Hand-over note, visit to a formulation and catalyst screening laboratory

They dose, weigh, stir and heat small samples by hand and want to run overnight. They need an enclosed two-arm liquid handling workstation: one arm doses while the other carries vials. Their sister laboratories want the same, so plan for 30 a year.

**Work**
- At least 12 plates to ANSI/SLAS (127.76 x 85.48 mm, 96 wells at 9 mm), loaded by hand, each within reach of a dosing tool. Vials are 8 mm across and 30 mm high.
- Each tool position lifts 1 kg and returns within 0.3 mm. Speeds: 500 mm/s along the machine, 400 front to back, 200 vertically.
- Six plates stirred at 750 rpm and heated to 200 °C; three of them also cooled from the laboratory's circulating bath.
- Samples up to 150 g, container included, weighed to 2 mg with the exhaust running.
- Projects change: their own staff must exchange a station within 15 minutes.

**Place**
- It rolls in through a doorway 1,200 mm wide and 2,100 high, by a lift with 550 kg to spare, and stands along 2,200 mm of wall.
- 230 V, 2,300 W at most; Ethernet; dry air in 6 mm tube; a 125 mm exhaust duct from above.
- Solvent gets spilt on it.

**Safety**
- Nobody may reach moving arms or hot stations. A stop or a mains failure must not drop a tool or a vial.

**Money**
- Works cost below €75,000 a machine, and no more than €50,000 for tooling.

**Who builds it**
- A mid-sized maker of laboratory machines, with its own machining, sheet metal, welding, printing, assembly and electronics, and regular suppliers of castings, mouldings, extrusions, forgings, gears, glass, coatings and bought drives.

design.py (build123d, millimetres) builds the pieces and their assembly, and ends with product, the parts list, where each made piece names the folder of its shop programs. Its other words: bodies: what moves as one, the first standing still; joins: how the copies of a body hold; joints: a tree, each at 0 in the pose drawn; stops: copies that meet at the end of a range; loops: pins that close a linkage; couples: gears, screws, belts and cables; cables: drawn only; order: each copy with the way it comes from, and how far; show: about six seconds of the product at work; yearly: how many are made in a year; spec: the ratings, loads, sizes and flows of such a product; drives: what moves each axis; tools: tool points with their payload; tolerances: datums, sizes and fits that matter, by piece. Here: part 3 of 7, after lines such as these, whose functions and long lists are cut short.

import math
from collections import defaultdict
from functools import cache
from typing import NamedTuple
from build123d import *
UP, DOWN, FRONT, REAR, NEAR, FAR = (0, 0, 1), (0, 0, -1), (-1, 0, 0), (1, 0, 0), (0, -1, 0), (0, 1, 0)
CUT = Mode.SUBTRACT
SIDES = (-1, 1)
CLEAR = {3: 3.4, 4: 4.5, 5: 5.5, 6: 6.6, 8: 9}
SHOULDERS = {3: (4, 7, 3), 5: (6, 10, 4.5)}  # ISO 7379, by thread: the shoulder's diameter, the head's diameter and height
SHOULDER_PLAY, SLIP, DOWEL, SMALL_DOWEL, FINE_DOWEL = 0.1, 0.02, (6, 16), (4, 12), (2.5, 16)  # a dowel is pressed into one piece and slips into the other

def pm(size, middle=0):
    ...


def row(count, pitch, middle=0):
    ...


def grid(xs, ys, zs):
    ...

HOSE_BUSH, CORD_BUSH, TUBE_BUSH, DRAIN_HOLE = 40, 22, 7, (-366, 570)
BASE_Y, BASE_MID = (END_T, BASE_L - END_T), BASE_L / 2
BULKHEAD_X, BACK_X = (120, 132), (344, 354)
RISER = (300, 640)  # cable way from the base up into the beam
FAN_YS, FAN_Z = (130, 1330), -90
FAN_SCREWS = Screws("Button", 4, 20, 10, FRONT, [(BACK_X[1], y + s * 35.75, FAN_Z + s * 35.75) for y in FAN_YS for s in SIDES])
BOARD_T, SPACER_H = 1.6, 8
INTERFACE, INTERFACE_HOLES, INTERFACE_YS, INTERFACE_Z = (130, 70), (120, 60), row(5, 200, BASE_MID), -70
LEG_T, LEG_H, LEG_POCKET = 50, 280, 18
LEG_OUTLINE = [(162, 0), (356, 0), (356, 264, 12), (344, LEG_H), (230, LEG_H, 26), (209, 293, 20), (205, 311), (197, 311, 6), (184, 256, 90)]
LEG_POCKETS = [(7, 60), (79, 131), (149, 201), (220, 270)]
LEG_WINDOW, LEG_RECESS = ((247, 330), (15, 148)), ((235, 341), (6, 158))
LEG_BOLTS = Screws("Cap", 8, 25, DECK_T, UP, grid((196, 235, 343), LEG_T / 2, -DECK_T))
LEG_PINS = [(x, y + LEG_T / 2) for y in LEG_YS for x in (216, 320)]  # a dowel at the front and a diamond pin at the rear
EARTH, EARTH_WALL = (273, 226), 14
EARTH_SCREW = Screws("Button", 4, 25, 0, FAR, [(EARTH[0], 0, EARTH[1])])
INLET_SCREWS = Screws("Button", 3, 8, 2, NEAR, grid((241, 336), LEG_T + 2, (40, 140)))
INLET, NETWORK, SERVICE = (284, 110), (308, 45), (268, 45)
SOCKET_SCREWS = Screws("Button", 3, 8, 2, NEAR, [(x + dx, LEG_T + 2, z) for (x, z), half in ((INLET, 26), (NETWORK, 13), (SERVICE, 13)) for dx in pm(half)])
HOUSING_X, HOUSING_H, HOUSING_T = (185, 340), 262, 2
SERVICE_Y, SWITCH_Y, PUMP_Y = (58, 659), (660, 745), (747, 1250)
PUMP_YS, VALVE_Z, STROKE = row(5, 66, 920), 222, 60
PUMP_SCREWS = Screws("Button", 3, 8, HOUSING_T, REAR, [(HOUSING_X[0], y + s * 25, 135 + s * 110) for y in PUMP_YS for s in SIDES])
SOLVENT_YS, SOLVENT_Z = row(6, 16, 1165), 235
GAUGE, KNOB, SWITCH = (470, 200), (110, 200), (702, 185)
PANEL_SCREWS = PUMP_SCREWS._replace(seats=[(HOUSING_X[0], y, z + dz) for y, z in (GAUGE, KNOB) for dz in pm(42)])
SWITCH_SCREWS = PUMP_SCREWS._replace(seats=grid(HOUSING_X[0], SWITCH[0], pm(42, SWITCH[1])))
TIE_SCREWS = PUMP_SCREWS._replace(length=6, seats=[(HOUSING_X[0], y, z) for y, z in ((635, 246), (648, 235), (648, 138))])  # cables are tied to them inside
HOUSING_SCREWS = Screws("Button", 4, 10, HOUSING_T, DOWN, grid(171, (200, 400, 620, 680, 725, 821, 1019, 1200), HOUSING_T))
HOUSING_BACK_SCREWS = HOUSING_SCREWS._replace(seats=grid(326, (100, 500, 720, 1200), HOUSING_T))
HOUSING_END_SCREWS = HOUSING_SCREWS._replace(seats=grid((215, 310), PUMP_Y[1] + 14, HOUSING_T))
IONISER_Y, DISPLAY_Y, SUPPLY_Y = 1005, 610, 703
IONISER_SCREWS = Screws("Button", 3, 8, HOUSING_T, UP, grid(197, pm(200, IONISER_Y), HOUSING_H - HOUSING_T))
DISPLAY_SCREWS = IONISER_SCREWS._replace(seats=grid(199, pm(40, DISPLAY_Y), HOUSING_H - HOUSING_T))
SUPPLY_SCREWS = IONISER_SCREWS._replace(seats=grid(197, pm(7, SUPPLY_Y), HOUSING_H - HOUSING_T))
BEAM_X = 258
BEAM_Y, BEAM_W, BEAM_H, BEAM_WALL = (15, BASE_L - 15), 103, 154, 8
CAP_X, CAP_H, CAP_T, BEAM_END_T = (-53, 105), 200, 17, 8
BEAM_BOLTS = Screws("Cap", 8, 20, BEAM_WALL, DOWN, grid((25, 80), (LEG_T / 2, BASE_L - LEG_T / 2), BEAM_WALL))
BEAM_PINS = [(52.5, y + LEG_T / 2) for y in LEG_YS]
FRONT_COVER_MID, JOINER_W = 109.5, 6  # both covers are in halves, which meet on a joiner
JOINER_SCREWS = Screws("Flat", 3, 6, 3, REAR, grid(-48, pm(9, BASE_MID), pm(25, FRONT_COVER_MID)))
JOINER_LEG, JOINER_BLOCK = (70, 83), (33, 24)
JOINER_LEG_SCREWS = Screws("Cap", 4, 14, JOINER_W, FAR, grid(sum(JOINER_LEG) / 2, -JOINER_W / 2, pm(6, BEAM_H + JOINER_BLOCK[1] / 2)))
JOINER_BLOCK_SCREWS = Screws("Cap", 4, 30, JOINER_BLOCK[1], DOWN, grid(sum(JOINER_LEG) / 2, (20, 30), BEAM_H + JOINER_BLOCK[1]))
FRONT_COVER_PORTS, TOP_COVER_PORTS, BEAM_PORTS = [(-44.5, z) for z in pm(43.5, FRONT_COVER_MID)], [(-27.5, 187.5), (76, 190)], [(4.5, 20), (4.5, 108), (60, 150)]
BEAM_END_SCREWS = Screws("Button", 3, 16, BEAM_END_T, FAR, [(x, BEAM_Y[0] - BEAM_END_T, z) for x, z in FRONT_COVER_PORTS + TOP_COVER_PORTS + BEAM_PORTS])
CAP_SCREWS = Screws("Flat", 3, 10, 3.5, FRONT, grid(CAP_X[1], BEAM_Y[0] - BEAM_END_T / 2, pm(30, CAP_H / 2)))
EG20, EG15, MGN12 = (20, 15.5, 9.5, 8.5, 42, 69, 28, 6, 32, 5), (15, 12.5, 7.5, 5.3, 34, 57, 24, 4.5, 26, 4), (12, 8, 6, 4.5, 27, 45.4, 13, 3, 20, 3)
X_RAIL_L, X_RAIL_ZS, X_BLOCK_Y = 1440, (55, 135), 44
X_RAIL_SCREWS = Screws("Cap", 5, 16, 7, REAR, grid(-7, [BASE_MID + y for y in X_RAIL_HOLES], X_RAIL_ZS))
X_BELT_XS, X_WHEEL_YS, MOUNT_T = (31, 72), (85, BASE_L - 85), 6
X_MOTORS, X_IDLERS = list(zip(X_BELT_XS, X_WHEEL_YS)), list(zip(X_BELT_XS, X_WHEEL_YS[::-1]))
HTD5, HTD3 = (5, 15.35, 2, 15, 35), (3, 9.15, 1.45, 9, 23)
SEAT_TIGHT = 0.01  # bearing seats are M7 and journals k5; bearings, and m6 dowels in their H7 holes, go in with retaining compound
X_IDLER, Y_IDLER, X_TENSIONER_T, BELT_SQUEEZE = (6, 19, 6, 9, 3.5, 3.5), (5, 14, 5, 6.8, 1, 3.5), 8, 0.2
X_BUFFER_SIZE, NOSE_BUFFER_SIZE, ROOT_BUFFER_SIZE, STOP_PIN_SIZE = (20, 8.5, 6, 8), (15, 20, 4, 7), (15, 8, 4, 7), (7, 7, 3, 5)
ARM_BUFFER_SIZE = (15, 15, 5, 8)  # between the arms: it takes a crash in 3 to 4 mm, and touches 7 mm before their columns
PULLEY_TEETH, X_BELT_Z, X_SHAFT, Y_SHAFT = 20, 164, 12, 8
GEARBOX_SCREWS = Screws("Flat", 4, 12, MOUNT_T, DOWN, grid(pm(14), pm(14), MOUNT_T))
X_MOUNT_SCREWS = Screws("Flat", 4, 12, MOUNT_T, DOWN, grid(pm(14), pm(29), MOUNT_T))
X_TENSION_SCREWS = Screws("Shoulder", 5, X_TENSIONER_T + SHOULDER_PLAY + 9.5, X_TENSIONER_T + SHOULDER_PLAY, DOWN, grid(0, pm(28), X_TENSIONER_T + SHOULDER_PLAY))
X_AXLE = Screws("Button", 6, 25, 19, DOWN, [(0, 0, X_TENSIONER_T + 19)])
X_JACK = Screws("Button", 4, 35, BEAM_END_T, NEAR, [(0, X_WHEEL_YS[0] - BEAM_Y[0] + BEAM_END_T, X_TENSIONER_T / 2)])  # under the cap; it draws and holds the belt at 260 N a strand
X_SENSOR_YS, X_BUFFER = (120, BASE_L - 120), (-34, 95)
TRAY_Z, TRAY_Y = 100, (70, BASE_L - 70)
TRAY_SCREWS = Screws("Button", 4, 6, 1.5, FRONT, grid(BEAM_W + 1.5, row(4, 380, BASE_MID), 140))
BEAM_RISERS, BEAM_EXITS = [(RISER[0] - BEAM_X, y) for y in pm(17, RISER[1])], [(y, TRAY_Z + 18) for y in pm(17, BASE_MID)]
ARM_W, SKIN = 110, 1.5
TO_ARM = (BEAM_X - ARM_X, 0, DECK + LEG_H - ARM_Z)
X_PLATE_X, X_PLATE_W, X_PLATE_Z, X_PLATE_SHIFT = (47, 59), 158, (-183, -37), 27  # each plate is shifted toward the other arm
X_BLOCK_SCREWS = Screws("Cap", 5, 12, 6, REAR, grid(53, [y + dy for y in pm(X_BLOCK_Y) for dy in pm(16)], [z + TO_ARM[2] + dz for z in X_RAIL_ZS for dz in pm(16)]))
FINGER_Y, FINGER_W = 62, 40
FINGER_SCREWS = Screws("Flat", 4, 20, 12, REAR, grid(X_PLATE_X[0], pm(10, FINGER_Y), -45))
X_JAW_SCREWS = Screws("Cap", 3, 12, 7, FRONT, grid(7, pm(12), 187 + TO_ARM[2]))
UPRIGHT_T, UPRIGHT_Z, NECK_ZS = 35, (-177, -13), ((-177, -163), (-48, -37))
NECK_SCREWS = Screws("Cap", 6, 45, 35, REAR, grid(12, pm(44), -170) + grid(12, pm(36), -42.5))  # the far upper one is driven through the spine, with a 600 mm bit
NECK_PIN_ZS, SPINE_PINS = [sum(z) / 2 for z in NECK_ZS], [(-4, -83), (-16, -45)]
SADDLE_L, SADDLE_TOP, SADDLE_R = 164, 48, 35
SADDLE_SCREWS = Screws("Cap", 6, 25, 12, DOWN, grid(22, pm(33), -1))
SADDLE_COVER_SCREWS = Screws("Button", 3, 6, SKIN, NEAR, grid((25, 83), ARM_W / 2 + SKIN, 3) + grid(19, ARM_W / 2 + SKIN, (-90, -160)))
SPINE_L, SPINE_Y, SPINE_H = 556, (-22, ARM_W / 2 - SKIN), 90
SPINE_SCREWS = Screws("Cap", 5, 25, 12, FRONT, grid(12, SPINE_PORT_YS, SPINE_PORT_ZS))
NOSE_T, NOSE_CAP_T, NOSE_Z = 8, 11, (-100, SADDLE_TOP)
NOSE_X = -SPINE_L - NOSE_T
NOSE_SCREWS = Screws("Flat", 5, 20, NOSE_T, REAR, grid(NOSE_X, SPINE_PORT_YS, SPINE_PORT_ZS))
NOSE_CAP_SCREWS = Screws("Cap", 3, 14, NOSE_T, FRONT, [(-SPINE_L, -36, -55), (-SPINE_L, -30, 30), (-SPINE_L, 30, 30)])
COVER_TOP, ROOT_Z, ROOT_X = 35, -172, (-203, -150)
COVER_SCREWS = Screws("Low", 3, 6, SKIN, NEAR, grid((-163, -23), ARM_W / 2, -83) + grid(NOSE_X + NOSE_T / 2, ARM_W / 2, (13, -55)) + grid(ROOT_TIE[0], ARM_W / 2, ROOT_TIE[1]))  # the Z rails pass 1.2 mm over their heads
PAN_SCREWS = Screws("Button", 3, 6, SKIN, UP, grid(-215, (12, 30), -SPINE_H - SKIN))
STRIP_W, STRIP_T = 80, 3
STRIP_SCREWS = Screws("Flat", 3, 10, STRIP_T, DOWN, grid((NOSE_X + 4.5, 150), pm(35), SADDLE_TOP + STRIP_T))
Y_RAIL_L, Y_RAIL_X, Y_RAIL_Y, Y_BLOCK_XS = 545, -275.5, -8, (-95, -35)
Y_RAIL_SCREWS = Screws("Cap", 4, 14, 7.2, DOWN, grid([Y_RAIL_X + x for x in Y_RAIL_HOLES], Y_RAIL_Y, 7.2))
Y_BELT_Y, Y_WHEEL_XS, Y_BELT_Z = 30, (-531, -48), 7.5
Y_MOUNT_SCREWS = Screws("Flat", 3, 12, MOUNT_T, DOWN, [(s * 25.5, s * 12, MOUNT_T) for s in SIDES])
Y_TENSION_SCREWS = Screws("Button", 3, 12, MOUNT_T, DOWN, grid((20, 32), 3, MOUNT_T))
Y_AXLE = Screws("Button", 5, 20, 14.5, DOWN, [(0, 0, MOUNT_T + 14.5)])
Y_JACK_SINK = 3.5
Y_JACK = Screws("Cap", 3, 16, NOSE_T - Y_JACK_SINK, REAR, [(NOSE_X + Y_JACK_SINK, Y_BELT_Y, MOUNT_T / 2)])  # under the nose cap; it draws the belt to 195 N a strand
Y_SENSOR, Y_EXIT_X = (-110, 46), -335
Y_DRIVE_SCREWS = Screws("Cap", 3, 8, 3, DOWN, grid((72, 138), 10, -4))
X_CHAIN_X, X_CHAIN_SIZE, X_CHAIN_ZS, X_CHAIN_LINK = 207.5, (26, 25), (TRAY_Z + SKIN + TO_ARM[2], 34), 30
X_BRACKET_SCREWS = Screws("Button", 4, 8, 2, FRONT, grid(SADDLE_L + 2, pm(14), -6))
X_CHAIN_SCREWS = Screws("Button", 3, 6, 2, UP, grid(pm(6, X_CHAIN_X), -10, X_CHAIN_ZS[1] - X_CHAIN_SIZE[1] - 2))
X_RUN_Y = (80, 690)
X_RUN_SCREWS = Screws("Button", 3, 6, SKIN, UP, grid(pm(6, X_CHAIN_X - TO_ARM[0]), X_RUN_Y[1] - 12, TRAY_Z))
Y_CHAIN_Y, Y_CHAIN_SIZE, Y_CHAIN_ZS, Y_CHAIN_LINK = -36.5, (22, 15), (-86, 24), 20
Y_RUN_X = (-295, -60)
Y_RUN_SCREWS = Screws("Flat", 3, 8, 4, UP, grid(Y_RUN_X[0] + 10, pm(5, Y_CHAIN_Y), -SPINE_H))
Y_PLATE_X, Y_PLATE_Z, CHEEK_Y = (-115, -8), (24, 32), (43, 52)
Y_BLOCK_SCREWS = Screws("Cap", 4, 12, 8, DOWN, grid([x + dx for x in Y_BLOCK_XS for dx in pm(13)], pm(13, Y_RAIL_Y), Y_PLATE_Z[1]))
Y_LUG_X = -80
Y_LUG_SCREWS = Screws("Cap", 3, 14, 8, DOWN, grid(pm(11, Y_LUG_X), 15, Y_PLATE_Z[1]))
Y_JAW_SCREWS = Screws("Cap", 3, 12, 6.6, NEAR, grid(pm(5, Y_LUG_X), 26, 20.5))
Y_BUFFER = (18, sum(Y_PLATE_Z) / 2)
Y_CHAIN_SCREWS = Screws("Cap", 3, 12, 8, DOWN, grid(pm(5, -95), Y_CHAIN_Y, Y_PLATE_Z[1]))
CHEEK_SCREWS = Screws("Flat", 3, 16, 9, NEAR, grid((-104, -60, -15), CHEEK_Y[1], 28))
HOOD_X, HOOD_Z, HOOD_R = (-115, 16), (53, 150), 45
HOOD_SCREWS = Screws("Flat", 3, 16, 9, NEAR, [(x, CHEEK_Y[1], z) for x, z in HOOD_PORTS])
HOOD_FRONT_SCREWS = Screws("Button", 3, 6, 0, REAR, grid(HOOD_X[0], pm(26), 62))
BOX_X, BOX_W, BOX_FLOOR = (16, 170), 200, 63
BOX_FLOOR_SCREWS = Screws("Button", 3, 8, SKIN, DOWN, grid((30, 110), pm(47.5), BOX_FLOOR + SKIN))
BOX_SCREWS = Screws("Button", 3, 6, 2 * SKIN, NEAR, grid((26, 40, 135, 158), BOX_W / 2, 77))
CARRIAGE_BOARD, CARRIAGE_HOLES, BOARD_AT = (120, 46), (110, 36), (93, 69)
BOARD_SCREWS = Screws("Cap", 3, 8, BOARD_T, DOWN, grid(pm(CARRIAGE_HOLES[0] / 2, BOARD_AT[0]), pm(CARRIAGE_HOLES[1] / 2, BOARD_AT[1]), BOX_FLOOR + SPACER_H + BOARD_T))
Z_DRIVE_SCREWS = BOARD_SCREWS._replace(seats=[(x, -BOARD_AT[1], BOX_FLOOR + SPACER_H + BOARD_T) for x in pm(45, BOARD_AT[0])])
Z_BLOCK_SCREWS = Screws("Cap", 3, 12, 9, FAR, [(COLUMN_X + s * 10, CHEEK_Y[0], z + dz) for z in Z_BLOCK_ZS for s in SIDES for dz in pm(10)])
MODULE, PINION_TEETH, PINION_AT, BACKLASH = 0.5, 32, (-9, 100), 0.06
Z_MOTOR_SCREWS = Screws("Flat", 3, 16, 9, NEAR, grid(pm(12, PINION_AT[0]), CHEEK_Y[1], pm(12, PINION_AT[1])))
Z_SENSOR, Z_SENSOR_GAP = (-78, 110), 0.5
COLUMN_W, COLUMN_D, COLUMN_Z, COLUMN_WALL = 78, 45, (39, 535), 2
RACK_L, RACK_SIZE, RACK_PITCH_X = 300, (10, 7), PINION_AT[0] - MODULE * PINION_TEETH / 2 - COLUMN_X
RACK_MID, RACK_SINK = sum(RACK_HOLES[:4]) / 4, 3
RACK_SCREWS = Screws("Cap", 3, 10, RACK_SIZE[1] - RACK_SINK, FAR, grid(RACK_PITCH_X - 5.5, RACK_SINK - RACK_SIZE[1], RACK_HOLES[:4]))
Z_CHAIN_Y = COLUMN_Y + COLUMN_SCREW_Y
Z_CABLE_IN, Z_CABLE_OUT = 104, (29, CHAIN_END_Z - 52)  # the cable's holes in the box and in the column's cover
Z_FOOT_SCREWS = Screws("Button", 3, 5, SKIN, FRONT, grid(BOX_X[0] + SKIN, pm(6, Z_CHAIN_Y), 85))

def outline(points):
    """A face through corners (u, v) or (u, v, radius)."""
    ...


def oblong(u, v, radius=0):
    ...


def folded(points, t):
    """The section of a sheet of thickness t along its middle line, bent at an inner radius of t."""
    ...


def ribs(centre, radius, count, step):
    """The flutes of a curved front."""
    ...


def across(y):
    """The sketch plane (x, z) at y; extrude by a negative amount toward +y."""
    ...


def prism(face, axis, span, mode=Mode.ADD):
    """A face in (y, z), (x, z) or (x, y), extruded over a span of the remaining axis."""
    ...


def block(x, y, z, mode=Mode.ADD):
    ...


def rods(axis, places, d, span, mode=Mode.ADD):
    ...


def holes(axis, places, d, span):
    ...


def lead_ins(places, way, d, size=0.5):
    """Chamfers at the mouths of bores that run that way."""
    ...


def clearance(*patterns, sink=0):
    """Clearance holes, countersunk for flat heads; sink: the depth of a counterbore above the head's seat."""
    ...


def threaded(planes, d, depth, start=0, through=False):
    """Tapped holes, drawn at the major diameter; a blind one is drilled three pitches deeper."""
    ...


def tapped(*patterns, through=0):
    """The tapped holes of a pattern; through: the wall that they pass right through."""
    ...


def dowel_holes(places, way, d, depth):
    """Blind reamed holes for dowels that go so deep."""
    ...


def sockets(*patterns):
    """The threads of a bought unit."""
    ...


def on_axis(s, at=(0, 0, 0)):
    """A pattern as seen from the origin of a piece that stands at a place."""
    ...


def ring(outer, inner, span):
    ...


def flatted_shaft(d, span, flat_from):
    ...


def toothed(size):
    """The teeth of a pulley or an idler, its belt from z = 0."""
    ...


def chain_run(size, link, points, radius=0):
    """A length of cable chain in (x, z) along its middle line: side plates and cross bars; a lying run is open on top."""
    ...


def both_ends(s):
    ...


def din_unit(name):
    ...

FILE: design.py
def make_motor_supply():
    return din_unit("motor supply")


def make_logic_supply():
    return din_unit("logic supply")


def make_motor_protector():
    return din_unit("motor protector")


def make_logic_protector():
    return din_unit("logic protector")


def make_earth_terminal():
    return din_unit("earth terminal")


def make_motion_controller():
    return din_unit("motion controller")


def make_serial_server():
    return din_unit("serial server")


def make_x_drive():
    return din_unit("x drive")


def make_bay_controller():
    return din_unit("bay controller")


FAN_OWN = on_axis(FAN_SCREWS._replace(seats=FAN_SCREWS.seats[:2]), (BACK_X[0], FAN_YS[0], FAN_Z))


def make_fan():
    with BuildPart() as fan:
        with BuildSketch(Plane.YZ):
            RectangleRounded(80, 80, 4)
            Circle(38, mode=CUT)
            Circle(16)
            with PolarLocations(26, 7):
                Rectangle(27, 9, rotation=15)
        extrude(amount=-25)
        sockets(FAN_OWN)
    return fan.part


def board(size, pitches):
    with BuildPart() as bare:
        with BuildSketch():
            Rectangle(*size)
            with GridLocations(*pitches, 2, 2):
                Circle(1.6, mode=CUT)
        extrude(amount=BOARD_T)
    return bare.part


def make_interface_board():
    return board(INTERFACE, INTERFACE_HOLES)


def make_carriage_board():
    return board(CARRIAGE_BOARD, CARRIAGE_HOLES)


# ---------------------------------------------------------------- legs and housings
def make_leg():
    with BuildPart() as leg:
        with BuildSketch(Plane.XZ):
            add(outline(LEG_OUTLINE))
        extrude(amount=-LEG_T)
        for low, high in LEG_POCKETS:
            pocket = outline([(169 + low / 7, low, 5.5), (222, low, 5.5), (222, high, 5.5), (169 + high / 7, high, 5.5)])
            for y in ((0, LEG_POCKET), (LEG_T - LEG_POCKET, LEG_T)):
                prism(pocket, "Y", y, CUT)
        prism(oblong(*LEG_RECESS, 11), "Y", (0, 5), CUT)
        prism(oblong(*LEG_WINDOW, 7), "Y", (0, LEG_T), CUT)
        prism(oblong((245, 340), (172, 245), 11), "Y", (EARTH_WALL, LEG_T), CUT)
        tapped(LEG_BOLTS, BEAM_BOLTS.moved(BEAM_X, 0, LEG_H), INLET_SCREWS)
        tapped(EARTH_SCREW, through=EARTH_WALL)
        dowel_holes([(x, y, 0) for x, y in LEG_PINS[:2]], UP, DOWEL[0] + SLIP, DOWEL[1] / 2)
        dowel_holes([(BEAM_X + x, y, LEG_H) for x, y in BEAM_PINS[:1]], DOWN, DOWEL[0], DOWEL[1] / 2)
    return leg.part


def make_inlet_plate():
    with BuildPart() as plate:
        with BuildSketch(across(LEG_T)):
            add(oblong((233, 344), (8, 156), 4))
            with Locations([INLET, NETWORK, SERVICE]):
                Circle(8, mode=CUT)
        extrude(amount=-2)
        clearance(INLET_SCREWS, SOCKET_SCREWS)
    return plate.part


def socket_screws(half):
    return SOCKET_SCREWS._replace(seats=grid(pm(half), 2, 0))


def make_mains_inlet():
    with BuildPart() as inlet:
        prism(oblong(pm(32), pm(32), 5), "Y", (-22, 0))
        holes("Y", [(0, 0)], 36, (-22, -6))
        block(pm(3), (-22, -6), (0, 22), CUT)
        sockets(socket_screws(26))
    return inlet.part


def make_mains_plug():
    """Keyed, with a grip across its back; its cord leaves downward."""
    with BuildPart() as plug:
        rods("Y", [(0, 0)], 36, (-22, -7))
        block(pm(2.8), (-22, -7), (0, 21.5))
        rods("Y", [(0, 0)], 60, (-34, -22))
        prism(oblong(pm(28), pm(7), 5), "Y", (-46, -34))
    return plug.part


def make_network_plug():
    with BuildPart() as plug:
        block(pm(6), (-40, -21), pm(5))
        prism(oblong(pm(7), pm(6), 3), "Y", (-62, -40))
    return plug.part


def make_network_socket():
    with BuildPart() as socket:
        prism(oblong(pm(17), pm(17), 3), "Y", (-34, 0))
        block(pm(6), (-34, -20), pm(5), CUT)
        sockets(socket_screws(13))
    return socket.part


def housing(y):
    """Foot, front and top in one sheet."""
    x, t = HOUSING_X[0] + HOUSING_T / 2, HOUSING_T
    prism(folded([(x - 24, t / 2), (x, t / 2), (x, HOUSING_H - t / 2), (HOUSING_X[1], HOUSING_H - t / 2)], t), "Y", y)
    clearance(HOUSING_SCREWS)


def riser_notch():
    prism(oblong((RISER[0] - 18, HOUSING_X[1] + 20), pm(40, RISER[1]), 10), "Z", (HOUSING_H - HOUSING_T, HOUSING_H), CUT)


def make_service_housing():
    with BuildPart() as front:
        housing(SERVICE_Y)
        panel = (HOUSING_X[0], HOUSING_X[0] + HOUSING_T)
        holes("X", [GAUGE], 64, panel)
        holes("X", [KNOB], 40, panel)
        holes("X", [seat[1:] for seat in TIE_SCREWS.seats], 4.2, panel)
        riser_notch()
        clearance(PANEL_SCREWS, DISPLAY_SCREWS)
    return front.part


def make_switch_panel():
    with BuildPart() as front:
        housing(SWITCH_Y)
        prism(oblong(pm(24, SWITCH[0]), pm(31, SWITCH[1]), 1), "X", (HOUSING_X[0], HOUSING_X[0] + HOUSING_T), CUT)
        riser_notch()
        clearance(SWITCH_SCREWS, SUPPLY_SCREWS)
    return front.part


def make_pump_housing():
    with BuildPart() as front:
        housing(PUMP_Y)
        for y in PUMP_YS:
            prism(oblong(pm(17, y), (40, VALVE_Z + 18), 3), "X", (HOUSING_X[0], HOUSING_X[0] + HOUSING_T), CUT)
        holes("X", [(y, SOLVENT_Z) for y in SOLVENT_YS], TUBE_BUSH, (HOUSING_X[0], HOUSING_X[0] + HOUSING_T))
        clearance(PUMP_SCREWS, IONISER_SCREWS)
    return front.part


def make_housing_back():
    x, t = HOUSING_X[1] + HOUSING_T / 2, HOUSING_T
    with BuildPart() as back:
        prism(folded([(x - 22, t / 2), (x, t / 2), (x, HOUSING_H)], t), "Y", (SERVICE_Y[0], PUMP_Y[1]))
        for y in PUMP_YS:
            for z in row(3, 16, 200):
                prism(oblong(pm(22, y), pm(3, z), 2.5), "X", pm(t, x), CUT)
        clearance(HOUSING_BACK_SCREWS)
    return back.part


def make_housing_end():
    y, t = PUMP_Y[1] + HOUSING_T / 2, HOUSING_T
    with BuildPart() as end:
        prism(folded([(y + 22, t / 2), (y, t / 2), (y, HOUSING_H)], t), "X", (HOUSING_X[0], HOUSING_X[1] + t))
        clearance(HOUSING_END_SCREWS)
    return end.part


PANEL_BACK = HOUSING_X[0] + HOUSING_T
PUMP_OWN = on_axis(PUMP_SCREWS._replace(seats=PUMP_SCREWS.seats[:2]), (PANEL_BACK, PUMP_YS[0], 0))
PANEL_OWN = PANEL_SCREWS._replace(seats=grid(-HOUSING_T, 0, pm(42)))

def make_pump_body():
    """Stepper, ball screw and valve motor, about the foot of its face."""
    with BuildPart() as pump:
        block((0, 130), pm(32), (8, 258))
        block((0, 30), pm(4), (106 - STROKE, 120), CUT)
        sockets(PUMP_OWN)
    return pump.part


def make_pump_valve():
    with BuildPart() as valve:
        rods("X", [(0, VALVE_Z)], 30, (-26, 0))
        rods("Z", [(-16, 0)], 11, (VALVE_Z - 22, VALVE_Z))
        rods("Z", [(-16, y) for y in pm(9)], 7, (VALVE_Z, VALVE_Z + 17))
    return valve.part


def make_syringe_barrel():
    return ring(8, 4.6, (128, VALVE_Z - 22))


def make_syringe_plunger():
    with BuildPart() as plunger:
        rods("Z", [(-16, 0)], 4.5, (118, VALVE_Z - 23))
        rods("Z", [(-16, 0)], 10, (106, 122))
        block((-16, 28), pm(3.95), (108, 118))
    return plunger.part


def panel_unit(face):
    block((0, 40), pm(34), pm(48))
    prism(face, "X", (-HOUSING_T - 5, 0))
    sockets(PANEL_OWN)


def make_air_gauge():
    with BuildPart() as gauge:
        panel_unit(Face(Wire.make_circle(31.5)))
        holes("X", [(0, 0)], 54, (-7, -4))
        prism(outline([(-2, -2), (18, 14), (-4, 1)]), "X", (-5, -4))
    return gauge.part


def make_air_regulator():
    with BuildPart() as regulator:
        panel_unit(Face(Wire.make_circle(19.5)))
        rods("X", [(0, 0)], 36, (-26, -7))
    return regulator.part


def make_power_switch():
    with BuildPart() as switch:
        panel_unit(oblong(pm(23.5), pm(30.5), 2))
        prism(outline([(-7, -14), (-13, 14), (-7, 14)]), "Y", pm(11))
    return switch.part


IONISER_OWN, DISPLAY_OWN = on_axis(IONISER_SCREWS, (197, IONISER_Y, HOUSING_H)), on_axis(DISPLAY_SCREWS, (199, DISPLAY_Y, HOUSING_H))
SUPPLY_OWN = on_axis(SUPPLY_SCREWS, (197, SUPPLY_Y, HOUSING_H))


def make_ioniser_bar():
    with BuildPart() as bar:
        rods("Y", [(-12, 22)], 22, pm(240))
        for y in pm(200):
            block((-14, 6), pm(8, y), (0, 18))
        sockets(IONISER_OWN)
    return bar.part


def make_ioniser_supply():
    with BuildPart() as supply:
        prism(outline([(-10, 0), (10, 0), (10, 50, 2), (-10, 50, 6)]), "Y", pm(13))
        sockets(SUPPLY_OWN)
    return supply.part


def make_flow_display():
    with BuildPart() as display:
        prism(outline([(-12, 0), (7, 0), (7, 34, 2), (-6, 34, 2)]), "Y", pm(50))
        sockets(DISPLAY_OWN)
    return display.part


# ---------------------------------------------------------------- beam
def cap_outline(inset=0):
    (x0, x1), z0, z1 = (CAP_X[0] + inset, CAP_X[1] - inset), inset, CAP_H - inset
    corner = [(31 - inset / 2, 0, 24), (8, 13 - inset / 3, 24), (0, 45 - inset, 60)]
    return outline([(x1 - u, z0 + v, r) for u, v, r in corner] + [(x1 - u, z1 - v, r) for u, v, r in corner[::-1]] + [(x0 + u, z1 - v, r) for u, v, r in corner] + [(x0 + u, z0 + v, r) for u, v, r in corner[::-1]])


@cache
def beam_section(stock=0):
    """A box with a ledge under each rail, and the lip that closes the lower slot; stock: as it is extruded."""
    with BuildSketch() as section:
        add(outline([(-18, 0, 22), (90, 0, 14), (BEAM_W, 22, 30), (BEAM_W, BEAM_H), (0, BEAM_H), (0, BEAM_WALL, 3), (-18, BEAM_WALL, 14), (-36, 18, 16), (-42, 32), (-46, 31), (-39, 13, 22)]))
        add(outline([(9, BEAM_WALL, 5), (88, BEAM_WALL, 4), (BEAM_W - 5, 24, 20), (BEAM_W - 5, BEAM_H - BEAM_WALL, 4), (9, BEAM_H - BEAM_WALL, 5)]), mode=CUT)
        for z in X_RAIL_ZS:
            add(oblong((-3, 0), (z - EG20[0] / 2 - 4, z - EG20[0] / 2 + stock)))
            add(oblong((-stock, 1), pm(EG20[0] / 2, z)))
    return section.sketch


def at_places(s, places, z):
    return s._replace(seats=[(x + dx, y + dy, z + dz) for x, y in places for dx, dy, dz in s.seats])


def make_beam():
    top = (BEAM_H - BEAM_WALL, BEAM_H)
    with BuildPart() as beam:
        prism(beam_section(), "Y", BEAM_Y)
        for x, y in X_MOTORS:
            prism(oblong(pm(20.5, x), pm(20.5, y), 4.5), "Z", (top[0] - 4, top[1]), CUT)
        holes("Z", [seat[:2] for seat in BEAM_BOLTS.seats], 14, top)
        holes("Z", BEAM_RISERS, 25, (0, BEAM_WALL))
        holes("X", BEAM_EXITS, 25, (BEAM_W - 5, BEAM_W))
        holes("X", [(y, X_BUFFER[1]) for y in X_SENSOR_YS], 8, (0, 9))
        holes("Z", BEAM_PINS, DOWEL[0] + SLIP, (0, BEAM_WALL))
        lead_ins([(x, y, 0) for x, y in BEAM_PINS], UP, DOWEL[0] + SLIP)
        clearance(BEAM_BOLTS)
        tapped(X_RAIL_SCREWS, through=9)
        tapped(TRAY_SCREWS, through=5)
        tapped(at_places(X_MOUNT_SCREWS, X_MOTORS, BEAM_H), at_places(X_TENSION_SCREWS, X_IDLERS, BEAM_H), JOINER_BLOCK_SCREWS.moved(dy=BASE_MID), through=BEAM_WALL)
        tapped(*both_ends(BEAM_END_SCREWS._replace(seats=BEAM_END_SCREWS.seats[-3:])))
    return beam.part


@cache
def front_cover_section():
    with BuildSketch() as section:
        half = [(-48, 53.5, 4), (-41.5, 53.5), (-41.5, 38.5), (-45, 36.5)]
        add(outline([(x, FRONT_COVER_MID + z, *r) for x, z, *r in half] + [(x, FRONT_COVER_MID - z, *r) for x, z, *r in half[::-1]]))
    return section.sketch


def make_beam_front_cover():
    """The near half; turned over, it is the far one."""
    with BuildPart() as cover:
        prism(front_cover_section(), "Y", (BEAM_Y[0], BASE_MID - JOINER_W / 2))
        tapped(BEAM_END_SCREWS._replace(seats=BEAM_END_SCREWS.seats[:2]))
        clearance(JOINER_SCREWS)
    return cover.part


def make_front_joiner():
    """A rib between the halves, and a tongue behind them."""
    with BuildPart() as joiner:
        block((-48, -42.5), pm(JOINER_W / 2), pm(53))
        block((-45, -42.5), pm(15), pm(33))
        tapped(on_axis(JOINER_SCREWS, (0, BASE_MID, FRONT_COVER_MID)), through=2.5)
    return joiner.part


@cache
def top_cover_section():
    with BuildSketch() as section:
        add(outline([(-35, 183.5), (-23, 198, 10), (73, 198, 22), (95, 185.5, 22), (BEAM_W, BEAM_H + 1), (BEAM_W - 3, BEAM_H + 1), (92.4, 183.5, 10), (80, 190.5), (79.5, 186.5), (72.5, 186.5), (71, 195),
                     (-21.5, 195, 4), (-23.5, 191), (-23.5, 186), (-26, 183.5)]))
    return section.sketch


def top_cover(side):
    """One half, about the beam's middle. With the arms at the other end, it draws off the joiner's pins."""
    with BuildPart() as cover:
        prism(top_cover_section(), "Y", (side * JOINER_W / 2, side * (BEAM_Y[1] - BASE_MID)))
        tapped(BEAM_END_SCREWS._replace(seats=BEAM_END_SCREWS.seats[2:4]).moved(dy=-BASE_MID).mirrored(-side))
        dowel_holes([(x, side * JOINER_W / 2, z) for x, z in TOP_COVER_PORTS], (0, side, 0), FINE_DOWEL[0] + 0.1, (FINE_DOWEL[1] - JOINER_W) / 2)
    return cover.part


def make_beam_top_cover():
    return top_cover(-1)


def make_far_top_cover():
    return top_cover(1)


def make_top_joiner():
    with BuildPart() as joiner:
        prism(top_cover_section(), "Y", pm(JOINER_W / 2))
        prism(outline([(JOINER_LEG[0], BEAM_H), (JOINER_LEG[1], BEAM_H), (JOINER_LEG[1], 180), (89, 187), (72, 196), (JOINER_LEG[0], 196)]), "Y", pm(JOINER_W / 2))
        holes("Y", TOP_COVER_PORTS, FINE_DOWEL[0], pm(JOINER_W / 2))
        clearance(JOINER_LEG_SCREWS)
    return joiner.part


def make_joiner_block():
    long, high = JOINER_BLOCK
    with BuildPart() as foot:
        block(JOINER_LEG, (JOINER_W / 2, JOINER_W / 2 + long), (BEAM_H, BEAM_H + high))
        clearance(JOINER_BLOCK_SCREWS)
        tapped(JOINER_LEG_SCREWS)
    return foot.part


def make_beam_end():
    at = (0, BEAM_Y[0] - BEAM_END_T / 2, 0)
    with BuildPart() as end:
        with BuildSketch(Plane.XZ):
            add(cap_outline(3.5))
        extrude(amount=BEAM_END_T / 2, both=True)
        clearance(on_axis(BEAM_END_SCREWS, at))
        tapped(on_axis(CAP_SCREWS, at))
        holes("Y", [X_BUFFER], X_BUFFER_SIZE[2], pm(BEAM_END_T))
        holes("Y", [(x, BEAM_H + X_TENSIONER_T / 2) for x in X_BELT_XS], CLEAR[X_JACK.d], pm(BEAM_END_T))
    return end.part


def make_beam_cap():
    """About the end of the beam."""
    with BuildPart() as cap:
        with BuildSketch(Plane.XZ):
            add(cap_outline())
        extrude(amount=CAP_T)
        chamfer(cap.faces().sort_by(Axis.Y)[0].edges(), 2.5)
        prism(cap_outline(3.3), "Y", (-BEAM_END_T - 3, 0), CUT)
        clearance(CAP_SCREWS.moved(dy=-BEAM_Y[0]))
    return cap.part


def motor_mount(size, screws):
    with BuildPart() as mount:
        with BuildSketch():
            RectangleRounded(*size, 3)
            Circle(11, mode=CUT)
        extrude(amount=MOUNT_T)
        lead_ins([(0, 0, 0)], UP, 22)
        clearance(GEARBOX_SCREWS, screws)
    return mount.part


def make_x_motor_mount():
    return motor_mount((44, 72), X_MOUNT_SCREWS)


def make_y_motor_mount():
    return motor_mount((60, 41), Y_MOUNT_SCREWS)


def tensioner(size, t, screws, slot, along, axle, jack, jack_d):
    """A jack screw in its end draws it along two slots; the idler's axle stands in its middle."""
    with BuildPart() as plate:
        with BuildSketch():
            add(oblong(*size, 3))
            with Locations([seat[:2] for seat in screws.seats]):
                SlotCenterToCenter(5, slot, rotation=along, mode=CUT)
        extrude(amount=t)
        tapped(axle, through=t)
        threaded([Plane((*jack, t / 2), z_dir=-Vector(jack))], jack_d, 3.5 * jack_d)
    return plate.part


def make_x_tensioner():
    """It slides under two shoulder screws and hangs on its jack, so that the belt is set with the covers on."""
    return tensioner((pm(14), (-38, 52)), X_TENSIONER_T, X_TENSION_SCREWS, SHOULDERS[X_TENSION_SCREWS.d][0] + 0.2, 90, X_AXLE, (0, 52), X_JACK.d)


def make_y_tensioner():
    return tensioner(((-20, 39), pm(11)), MOUNT_T, Y_TENSION_SCREWS, CLEAR[Y_TENSION_SCREWS.d], 0, Y_AXLE, (-20, 0), Y_JACK.d)


def bearing_zs(idler_size, floor):
    """Where an idler's upper and lower bearing and its upper spacer stand, over the foot of its tensioner."""
    _, _, wide, _, below, _ = idler_size
    return [floor + below + wide * k for k in (1, 0, 2)]


X_BEARING_ZS, Y_BEARING_ZS = bearing_zs(X_IDLER, X_TENSIONER_T), bearing_zs(Y_IDLER, MOUNT_T)


def idler(size, outside, seat):
    """A flanged toothed wheel, its belt from z = 0; it hangs by a lip on two bearings that go in from below."""
    _, _, _, wide, flange = size
    top = max(wide + 1, seat + 1.5)
    with BuildPart() as wheel:
        toothed(size)
        rods("Z", [(0, 0)], flange, (-1, -0.3))
        rods("Z", [(0, 0)], flange, (wide + 0.3, top))
        holes("Z", [(0, 0)], outside - SEAT_TIGHT, (-1, seat))
        holes("Z", [(0, 0)], outside - 2, (seat, top))
        lead_ins([(0, 0, -1)], UP, outside - SEAT_TIGHT, 0.3)
    return wheel.part


def make_x_idler():
    return idler(HTD5, X_IDLER[1], BEAM_H + X_BEARING_ZS[2] - X_BELT_Z)


def make_y_idler():
    return idler(HTD3, Y_IDLER[1], Y_BEARING_ZS[2] - Y_BELT_Z)


def make_x_idler_spacer():
    return ring(X_IDLER[3], X_IDLER[0] + 0.1, (0, X_IDLER[4]))


def make_y_idler_spacer():
    return ring(Y_IDLER[3], Y_IDLER[0] + 0.1, (0, Y_IDLER[4]))


def make_y_idler_collar():
    return ring(Y_IDLER[3], Y_IDLER[0] + 0.1, (0, Y_IDLER[5]))


def make_chain_tray():
    with BuildPart() as tray:
        x, z = BEAM_W + SKIN / 2, TRAY_Z + SKIN / 2
        prism(folded([(x, 150), (x, z), (x + 32, z), (x + 32, z + 14)], SKIN), "Y", TRAY_Y)
        holes("X", BEAM_EXITS, 25, pm(SKIN, x))
        clearance(TRAY_SCREWS, *both_ends(X_RUN_SCREWS))
    return tray.part


def chain_end(size, x, z):
    """The solid end link of a chain, with the cables' way through it."""
    block(x, pm(size[0] / 2), z)
    block(x, pm(size[0] / 2 - 3), (z[0] + 0.3 * size[1], z[1] - 0.3 * size[1]), CUT)


# The X and Y chains are each drawn as the run that lies still and the bend that travels
X_RUN_OWN, X_BEND_OWN = X_RUN_SCREWS._replace(seats=grid(-12, pm(6), -SKIN)), X_CHAIN_SCREWS._replace(seats=grid(0, pm(6), -2))
Y_RUN_OWN = on_axis(Y_RUN_SCREWS, (Y_RUN_X[0], Y_CHAIN_Y, Y_CHAIN_ZS[0]))
Y_BEND_OWN = on_axis(Y_CHAIN_SCREWS, (0, Y_CHAIN_Y, Y_CHAIN_ZS[1]))


def make_x_chain_run():
    high, run = X_CHAIN_SIZE[1], chain_run(X_CHAIN_SIZE, X_CHAIN_LINK, [(X_RUN_Y[0] - X_RUN_Y[1], X_CHAIN_SIZE[1] / 2), (-24, X_CHAIN_SIZE[1] / 2)])
    with BuildPart() as chain:
        add(run)
        chain_end(X_CHAIN_SIZE, (-24, 0), (0, high))
        sockets(X_RUN_OWN)
    return chain.part


def make_x_chain_bend():
    high = X_CHAIN_SIZE[1]
    drop = X_CHAIN_ZS[1] - X_CHAIN_ZS[0] - 2 * high - 2
    bend = chain_run(X_CHAIN_SIZE, 22, [(-12, high / 2), (-15 - drop / 2, high / 2), (-15 - drop / 2, high / 2 - drop), (-12, high / 2 - drop)], drop / 2 - 0.1)
    with BuildPart() as chain:
        add(bend)
        chain_end(X_CHAIN_SIZE, pm(12), (0, high))
        sockets(X_BEND_OWN)
    return chain.part


def make_y_chain_run():
    high = Y_CHAIN_SIZE[1]
    run = chain_run(Y_CHAIN_SIZE, Y_CHAIN_LINK, [(20, high / 2), (Y_RUN_X[1] - Y_RUN_X[0], high / 2)])
    with BuildPart() as chain:
        add(run)
        chain_end(Y_CHAIN_SIZE, (0, 20), (0, high))
        sockets(Y_RUN_OWN)
    return chain.part


def make_y_chain_bend():
    high = Y_CHAIN_SIZE[1]
    drop = Y_CHAIN_ZS[1] - Y_CHAIN_ZS[0] - 2 * high - 2
    turn = Y_RUN_X[1] + drop / 2
    bend = chain_run(Y_CHAIN_SIZE, 17, [(-85, -high / 2), (turn, -high / 2), (turn, -high / 2 - drop), (Y_RUN_X[1] - 5, -high / 2 - drop)], drop / 2 - 0.1)
    with BuildPart() as chain:
        add(bend)
        chain_end(Y_CHAIN_SIZE, (-105, -85), (-high, 0))
        sockets(Y_BEND_OWN)
    return chain.part


# ---------------------------------------------------------------- X carriages and arms
X_PLATE_BUFFER = (sum(X_PLATE_X) / 2, X_BUFFER[1] + TO_ARM[2])


def make_x_plate():
    with BuildPart() as plate:
        with BuildSketch(Plane.YZ.offset(X_PLATE_X[0])):
            add(oblong(pm(X_PLATE_W / 2), X_PLATE_Z, 4))
        extrude(amount=X_PLATE_X[1] - X_PLATE_X[0])
        clearance(X_BLOCK_SCREWS, sink=6)
        for side in SIDES:
            clearance(FINGER_SCREWS.moved(dy=-X_PLATE_SHIFT).mirrored(side))
            tapped(NECK_SCREWS.moved(dy=side * X_PLATE_SHIFT), through=12)
        threaded([Plane((X_PLATE_BUFFER[0], X_PLATE_W / 2, X_PLATE_BUFFER[1]), z_dir=NEAR)], ARM_BUFFER_SIZE[2], 10)
        holes("X", [(0, z) for z in NECK_PIN_ZS], SMALL_DOWEL[0], X_PLATE_X)
        lead_ins(grid(X_PLATE_X[0], 0, NECK_PIN_ZS), REAR, SMALL_DOWEL[0], 0.3)
    return plate.part


X_BELT_BACKS = [x + TO_ARM[0] - HTD5[1] - HTD5[2] for x in X_BELT_XS]


def belt_finger(back):
    """It reaches from the X plate over the beam, 3 mm clear of the top cover, and hangs a lug behind its belt."""
    root, belt_z = X_PLATE_X[1], X_BELT_Z + TO_ARM[2]
    under, top = belt_z + 19.5, belt_z + 28
    with BuildPart() as finger:
        with BuildSketch(Plane.XZ):
            add(outline([(root, -52), (root + 14, -52), (root + 14, under, 5.5), (back - 5, under, 5.5), (back - 5, belt_z), (back, belt_z), (back, top), (root + 13.5, top), (root, top - 17)]))
        extrude(amount=FINGER_W / 2, both=True)
        tapped(FINGER_SCREWS.moved(dy=-FINGER_Y), X_JAW_SCREWS.moved(back))
    return finger.part


def make_short_finger():
    return belt_finger(X_BELT_BACKS[0])


def make_long_finger():
    return belt_finger(X_BELT_BACKS[1])


def belt_jaw(size, long, z, thick, screws):
    """About the back of the belt at x = 0: a step that squeezes the belt, and grooves for its teeth."""
    pitch, _, belt_t, wide, _ = size
    with BuildPart() as jaw:
        block((0, thick), pm(long / 2), z)
        block((0, belt_t - BELT_SQUEEZE), pm(long), (z[0], wide + 1), CUT)
        for y in row(int(long / pitch) - 1, pitch):
            block((0, belt_t + 0.4 * pitch), pm(0.3 * pitch, y), (z[0], wide + 1), CUT)
        clearance(screws)
    return jaw.part


def make_x_belt_jaw():
    return belt_jaw(HTD5, FINGER_W, (0, 28), X_JAW_SCREWS.grip, X_JAW_SCREWS.moved(dz=-X_BELT_Z - TO_ARM[2]))


Y_BELT_BACK = Y_BELT_Y - HTD3[1] - HTD3[2]


def make_y_belt_jaw():
    return belt_jaw(HTD3, 30, (0, 16), Y_JAW_SCREWS.grip, Y_JAW_SCREWS._replace(way=FRONT, seats=[(y - Y_BELT_BACK, x - Y_LUG_X, z - Y_BELT_Z) for x, y, z in Y_JAW_SCREWS.seats]))


def make_y_belt_lug():
    at = (Y_LUG_X, Y_BELT_BACK, Y_BELT_Z)
    with BuildPart() as lug:
        block(pm(15), (-8.8, 0), (0, Y_PLATE_Z[0] - Y_BELT_Z))
        tapped(on_axis(Y_LUG_SCREWS, at))
        tapped(on_axis(Y_JAW_SCREWS, at), through=8.8)
    return lug.part


def make_upright():
    """Its two necks pass through the beam's slots to the X plate."""
    with BuildPart() as upright:
        block((0, UPRIGHT_T), pm(ARM_W / 2), UPRIGHT_Z)
        for z in NECK_ZS:
            block((UPRIGHT_T, X_PLATE_X[0]), pm(ARM_W / 2), z)
        prism(oblong(pm(45), (-152, -98), 9), "X", (0, 26), CUT)
        prism(outline([(-8, UPRIGHT_Z[1]), (-8, -62, 6.5), (14, -62, 6.5), (14, UPRIGHT_Z[1])]), "X", (0, 30), CUT)
        clearance(NECK_SCREWS, sink=12)
        clearance(SPINE_SCREWS, sink=UPRIGHT_T - 12)
        tapped(SADDLE_SCREWS, SADDLE_COVER_SCREWS, SADDLE_COVER_SCREWS.mirrored())
        dowel_holes(grid(X_PLATE_X[0], pm(X_PLATE_SHIFT), NECK_PIN_ZS), FRONT, SMALL_DOWEL[0] + SLIP, SMALL_DOWEL[1] / 2)
        dowel_holes([(0, y, z) for y, z in SPINE_PINS], REAR, SMALL_DOWEL[0], SMALL_DOWEL[1] / 2)
    return upright.part


def make_saddle():
    with BuildPart() as saddle:
        with BuildSketch(Plane.XZ):
            add(outline([(0, UPRIGHT_Z[1]), (SADDLE_L, UPRIGHT_Z[1]), (SADDLE_L, SADDLE_TOP), (0, SADDLE_TOP, SADDLE_R)]))
        extrude(amount=ARM_W / 2, both=True)
        prism(oblong((8, SADDLE_L - 10), pm(26), 9), "Z", (-7, SADDLE_TOP), CUT)
        prism(oblong((12, 52), (-8, 14), 6.5), "Z", (UPRIGHT_Z[1], 0), CUT)
        prism(oblong(pm(26), (12, 32), 6.5), "X", (SADDLE_L - 20, SADDLE_L), CUT)
        clearance(SADDLE_SCREWS, sink=SADDLE_TOP + 1)
        tapped(STRIP_SCREWS, X_BRACKET_SCREWS, SADDLE_COVER_SCREWS, SADDLE_COVER_SCREWS.mirrored())
        tapped(Y_DRIVE_SCREWS, through=6)
    return saddle.part


def make_saddle_cover():
    with BuildPart() as cover:
        with BuildSketch(Plane.XZ):
            add(outline([(0, UPRIGHT_Z[0], 3), (UPRIGHT_T, UPRIGHT_Z[0], 3), (UPRIGHT_T, -42, 8), (56, UPRIGHT_Z[1], 8), (SADDLE_L, UPRIGHT_Z[1], 3), (SADDLE_L, SADDLE_TOP, 3), (0, SADDLE_TOP, SADDLE_R)]))
        extrude(amount=SKIN / 2, both=True)
        clearance(SADDLE_COVER_SCREWS.moved(dy=-(ARM_W + SKIN) / 2))
    return cover.part


def make_y_drive():
    with BuildPart() as drive:
        block(pm(38), pm(13), (0, 3))
        block(pm(27), pm(13), (3, 17))
        clearance(Y_DRIVE_SCREWS._replace(seats=grid(pm(33), 0, 3)))
    return drive.part


def make_x_chain_bracket():
    seat = X_CHAIN_ZS[1] - X_CHAIN_SIZE[1] - 1
    with BuildPart() as bracket:
        prism(folded([(1, -12), (1, seat), (X_CHAIN_X - SADDLE_L + 13, seat)], 2), "Y", pm(21))
        clearance(*(s.moved(-SADDLE_L) for s in (X_BRACKET_SCREWS, X_CHAIN_SCREWS, X_CHAIN_SCREWS.mirrored())))
    return bracket.part


@cache
def spine_section(stock=0):
    """A box with bosses for four screws and two dowels; its floor runs on to carry the Y chain and the near cover. stock: as it is extruded."""
    (y0, y1), low = SPINE_Y, -SPINE_H
    with BuildSketch() as section:
        add(outline([(y0, 0), (y1, 0), (y1, low), (-y1, low), (-y1, low + 13), (5.5 - y1, low + 13), (5.5 - y1, low + 4), (y0, low + 4)]))
        left = [(y0 + 4, -8), (y0 + 4, -16), (y0 + 11, -17), (y0 + 11, -27), (y0 + 4, -28), (y0 + 4, -39), (y0 + 11, -40), (y0 + 11, -50), (y0 + 4, -51), (y0 + 4, -77), (y0 + 11, -78), (y0 + 23, -78), (y0 + 23, low + 4)]
        right = [(y1 - 11, low + 4), (y1 - 11, -78), (y1 - 3, -77), (y1 - 3, -28), (y1 - 11, -27), (y1 - 11, -17), (y1 - 3, -16), (y1 - 3, -8)]
        add(outline(left + right), mode=CUT)
        ledge = Y_RAIL_Y - EG15[0] / 2
        add(oblong((ledge - 3, ledge + stock), (0, 2.5)))
        add(oblong(pm(EG15[0] / 2, Y_RAIL_Y), (-1, stock)))
    return section.sketch


def make_arm_spine():
    motor, idler_at = [(Y_WHEEL_XS[1], Y_BELT_Y)], [(Y_WHEEL_XS[0], Y_BELT_Y)]
    with BuildPart() as spine:
        prism(spine_section(), "X", (-SPINE_L, 0))
        prism(oblong(pm(20.5, Y_WHEEL_XS[1]), pm(20.3, Y_BELT_Y), 4.2), "Z", (-SPINE_H, 0), CUT)
        prism(oblong(pm(22, Y_EXIT_X), (-75, -55), 7), "Y", pm(4, SPINE_Y[0]), CUT)
        holes("Z", [Y_SENSOR], 8, (-8, 0))
        clearance(Y_RUN_SCREWS)
        tapped(SPINE_SCREWS, NOSE_SCREWS, COVER_SCREWS._replace(seats=COVER_SCREWS.seats[:2]))
        tapped(COVER_SCREWS._replace(seats=COVER_SCREWS.seats[:2]).mirrored(), through=5.5)
        tapped(Y_RAIL_SCREWS, at_places(Y_MOUNT_SCREWS, motor, 0), at_places(Y_TENSION_SCREWS, idler_at, 0), through=8)
        tapped(PAN_SCREWS, through=4)
        dowel_holes([(0, y, z) for y, z in SPINE_PINS], FRONT, SMALL_DOWEL[0] + SLIP, SMALL_DOWEL[1] / 2)
    return spine.part


def make_nose_plate():
    at = (NOSE_X, 0, 0)
    with BuildPart() as plate:
        with BuildSketch(Plane.YZ):
            add(oblong(pm(SPINE_Y[1]), NOSE_Z, 5))
        extrude(amount=NOSE_T)
        clearance(on_axis(NOSE_SCREWS, at), on_axis(NOSE_CAP_SCREWS, at))
        tapped(*(on_axis(s, at) for s in (STRIP_SCREWS, COVER_SCREWS, COVER_SCREWS.mirrored())))
        clearance(on_axis(Y_JACK, at), sink=Y_JACK_SINK)
        holes("X", [Y_BUFFER], NOSE_BUFFER_SIZE[2], (0, NOSE_T))
    return plate.part


def make_nose_cap():
    with BuildPart() as cap:
        with BuildSketch(Plane.YZ):
            add(oblong(pm(ARM_W / 2), (NOSE_Z[0] - 1, NOSE_Z[1] + STRIP_T), 14))
        extrude(amount=-NOSE_CAP_T)
        chamfer(cap.faces().sort_by(Axis.X)[0].edges(), 5)
        tapped(NOSE_CAP_SCREWS.moved(-NOSE_X))
    return cap.part


def make_arm_cover():
    with BuildPart() as cover:
        with BuildSketch(Plane.XZ):
            add(outline([(NOSE_X, COVER_TOP), (NOSE_X, NOSE_Z[0]), (-507, NOSE_Z[0], 12), (-491, -SPINE_H, 12), (ROOT_X[0], -SPINE_H, 12), (ROOT_X[1], ROOT_Z, 8), (-0.5, ROOT_Z), (-0.5, COVER_TOP)]))
            with Locations((-96, -110)):
                SlotOverall(150, 3, mode=CUT)
        extrude(amount=SKIN / 2, both=True)
        clearance(COVER_SCREWS.moved(dy=(SKIN - ARM_W) / 2))
    return cover.part


def make_root_pan():
    with BuildPart() as pan:
        top, low = -SPINE_H - SKIN / 2, ROOT_Z + SKIN
        prism(folded([(-226, top), (ROOT_X[0] + 3, top), (ROOT_X[1] + 1, low), (-1, low)], SKIN), "Y", pm(SPINE_Y[1] - 0.3))
        clearance(PAN_SCREWS)
    return pan.part


def make_top_strip():
    with BuildPart() as strip:
        with BuildSketch():
            add(oblong((NOSE_X, SADDLE_L), pm(STRIP_W / 2), 1))
        extrude(amount=STRIP_T)
        clearance(STRIP_SCREWS.moved(dz=-SADDLE_TOP))
    return strip.part


# ---------------------------------------------------------------- Y carriages
def make_y_plate():
    with BuildPart() as plate:
        with BuildSketch(Plane.XY.offset(Y_PLATE_Z[0])):
            add(oblong(Y_PLATE_X, pm(CHEEK_Y[0]), 2))
        extrude(amount=Y_PLATE_Z[1] - Y_PLATE_Z[0])
        clearance(Y_BLOCK_SCREWS, Y_LUG_SCREWS, Y_CHAIN_SCREWS)
        tapped(CHEEK_SCREWS, CHEEK_SCREWS.mirrored())
        threaded([Plane((Y_PLATE_X[1], *Y_BUFFER), z_dir=FRONT)], ROOT_BUFFER_SIZE[2], 8.5)
    return plate.part

def cheek(side):
    """It carries a column's blocks and servo, and on its tail the box."""
    (x0, x1), y = HOOD_X, (side * CHEEK_Y[0], side * CHEEK_Y[1])
    with BuildPart() as plate:
        with BuildSketch(across(max(y))):
            add(outline([(x0, Y_PLATE_Z[0]), (-5, Y_PLATE_Z[0]), (7, HOOD_Z[0], 6), (120, HOOD_Z[0]), (120, BOX_FLOOR), (x1 - 1, BOX_FLOOR, 3.5), (x1 - 1, HOOD_Z[1]), (x0, HOOD_Z[1], HOOD_R)]))
            add(oblong((-102, -70), (36, 68), 6), mode=CUT)
            with Locations(PINION_AT):
                Circle(7.5, mode=CUT)
        extrude(amount=CHEEK_Y[1] - CHEEK_Y[0])
        holes("Y", [Z_SENSOR], 5, y)
        clearance(*(s.mirrored(side) for s in (CHEEK_SCREWS, HOOD_SCREWS, Z_BLOCK_SCREWS, Z_MOTOR_SCREWS)))
        tapped(BOX_FLOOR_SCREWS, through=BOX_FLOOR - HOOD_Z[0])
    return plate.part


def make_near_cheek():
    return cheek(-1)


def make_far_cheek():
    return cheek(1)


@cache
def hood_section():
    (x0, x1), (z0, z1) = HOOD_X, HOOD_Z
    with BuildSketch() as section:
        add(outline([(x0, z0), (x0, z1, HOOD_R), (x1 - 1, z1), (x1 - 1, z1 - 10), (x1 - 12, z1 - 10), (x1 - 14, z1 - 4), (x0 + 4, z1 - 4, HOOD_R - 4), (x0 + 4, z0 + 16), (x0 + 10, z0 + 14), (x0 + 10, z0)]))
        ribs((x0 + HOOD_R, z1 - HOOD_R), HOOD_R, 7, 9)
    return section.sketch


def make_hood():
    with BuildPart() as hood:
        prism(hood_section(), "Y", pm(CHEEK_Y[0]))
        tapped(HOOD_SCREWS, HOOD_SCREWS.mirrored())
        tapped(HOOD_FRONT_SCREWS, through=10)
    return hood.part


BOX_POSTS = [seat[:2] for seat in BOARD_SCREWS.seats + Z_DRIVE_SCREWS.seats]


def make_box_floor():
    (x0, x1), half, z, top = BOX_X, BOX_W / 2 - SKIN, BOX_FLOOR + SKIN / 2, HOOD_Z[1] - SKIN - 0.5
    with BuildPart() as floor:
        block((x0 + 2 * SKIN, x1 - 2 * SKIN), pm(half - 2 * SKIN), pm(SKIN / 2, z))
        prism(folded([(x1 - 20, z), (x1 - SKIN / 2, z), (x1 - SKIN / 2, top)], SKIN), "Y", pm(half - 4))
        for s in SIDES:
            prism(folded([(x0 + 20, z), (x0 + SKIN / 2, z), (x0 + SKIN / 2, top)], SKIN), "Y", (s * 54, s * (half - 4)))
            prism(folded([(s * (half - 20), z), (s * (half - SKIN / 2), z), (s * (half - SKIN / 2), 86)], SKIN), "X", (x0 + 4, x1 - 4))
            clearance(Z_FOOT_SCREWS.mirrored(s))
            holes("X", [(s * Z_CHAIN_Y, Z_CABLE_IN)], 14, (x0, x0 + SKIN))
            holes("X", [(s * y, z) for _, y, z in Z_FOOT_SCREWS.seats], 7, (x1 - SKIN, x1))
        holes("Y", [(x, z) for x, _, z in BOX_SCREWS.seats], 4.2, pm(BOX_W))
        holes("Z", BOX_POSTS, 4.2, pm(SKIN, z))
        clearance(BOX_FLOOR_SCREWS)
    return floor.part


BOX_TUBE_HOLE = (155, -45)


def make_box_cover():
    half, top = (BOX_W - SKIN) / 2, HOOD_Z[1] - SKIN / 2
    with BuildPart() as cover:
        prism(folded([(-half, 56), (-half, top), (half, top), (half, 56)], SKIN), "X", BOX_X)
        prism(oblong((34, 152), (65, 68), 1.2), "Y", pm(BOX_W), CUT)
        holes("Z", [BOX_TUBE_HOLE], 14, pm(SKIN, top))
        clearance(BOX_SCREWS, BOX_SCREWS.mirrored())
    return cover.part


def make_z_drive():
    with BuildPart() as drive:
        block(pm(50), pm(18), (0, BOARD_T))
        block(pm(39), pm(18), (BOARD_T, 20))
        clearance(Z_DRIVE_SCREWS._replace(seats=grid(pm(45), 0, BOARD_T)))
    return drive.part


Z_MOTOR_OWN = Z_MOTOR_SCREWS._replace(way=DOWN, seats=grid(pm(12), pm(12), Z_MOTOR_SCREWS.grip))


def make_z_servo():
    """Right-angle gearbox at the origin with its output along z; motor, brake and encoder along x."""
    with BuildPart() as servo:
        prism(oblong(pm(16), pm(16), 2), "Z", (-34, 0))
        rods("X", [(0, -17)], 32, (16, 112))
        rods("X", [(0, -17)], 29, (112, 140))
        holes("Z", [(0, 0)], 6.1, (-20, 0))
        sockets(Z_MOTOR_OWN)
    return servo.part


def make_z_servo_shaft():
    return flatted_shaft(6, (-19.9, 21), 4)


PINION_HUB, PINION_HUB_D, PINION_FACE, PINION_SET = 9, 13, 6.5, 5.5


def make_pinion():
    """Module 0.5, 32 teeth; a tooth space looks toward -x."""
    pitch, angle = MODULE * PINION_TEETH / 2, math.radians(20)
    base, root, tip = pitch * math.cos(angle), pitch - 1.25 * MODULE, pitch + MODULE
    involute = lambda r: math.tan(a := math.acos(min(base / r, 1))) - a
    half = lambda r: (math.pi * MODULE / 2 - BACKLASH) / (2 * pitch) + involute(pitch) - involute(r)
    flank = [(r, half(r)) for r in (root, base + 0.1, pitch, pitch + 0.25, tip)]
    tooth = [(r, -a) for r, a in flank] + flank[::-1]
    with BuildPart() as pinion:
        with BuildSketch(Plane.XY.offset(PINION_HUB)):
            Polygon([(r * math.cos(t := a + (k + 0.5) * 2 * math.pi / PINION_TEETH), r * math.sin(t)) for k in range(PINION_TEETH) for r, a in tooth], align=None)
        extrude(amount=PINION_FACE)
        rods("Z", [(0, 0)], PINION_HUB_D, (0, PINION_HUB))
        holes("Z", [(0, 0)], 6, (0, PINION_HUB + PINION_FACE))
        holes("X", [(0, PINION_SET)], 3, (0, 7))
    return pinion.part


# ---------------------------------------------------------------- columns
RACK_PITCH = math.pi * MODULE
RACK_GAPS = row(2 * int(RACK_L / RACK_PITCH / 2), RACK_PITCH)
RACK_Z = PINION_AT[1] + RACK_PITCH * round((RACK_MID - PINION_AT[1]) / RACK_PITCH)  # a tooth stands at the pinion's height


def make_rack():
    """Module 0.5, about the middle of its pitch line, and alike end for end; its screws are sunk, to pass the arm."""
    slope, (deep, wide) = math.tan(math.radians(20)), RACK_SIZE
    z0, z1 = pm(RACK_L / 2)
    teeth = [(x, z + s * (RACK_PITCH / 4 + x * slope)) for z in RACK_GAPS for s, x in ((-1, MODULE), (-1, -1.25 * MODULE), (1, -1.25 * MODULE), (1, MODULE))]
    with BuildPart() as rack:
        with BuildSketch(Plane.XZ):
            Polygon([(-deep, z0), (MODULE, z0), *teeth, (MODULE, z1), (-deep, z1)], align=None)
        extrude(amount=wide / 2, both=True)
        clearance(on_axis(RACK_SCREWS, (RACK_PITCH_X, -wide / 2, RACK_MID)), sink=RACK_SINK)
    return rack.part


@cache
def column_section(stock=0):
    """stock: as it is extruded."""
    half, seat = COLUMN_W / 2 - COLUMN_WALL, MGN12[0] / 2 + 0.5
    pad = [(-seat, 0), (-seat, -stock), (seat, -stock), (seat, 0)] if stock else []
    return outline([(-half, -7), (4 - half, -7), (4 - half, 0, 1), *pad, (half, 0), (half, 23), (half - 5, 23), (half - 5, 6, 1), (5 - half, 6, 1), (5 - half, 23), (-half, 23)])
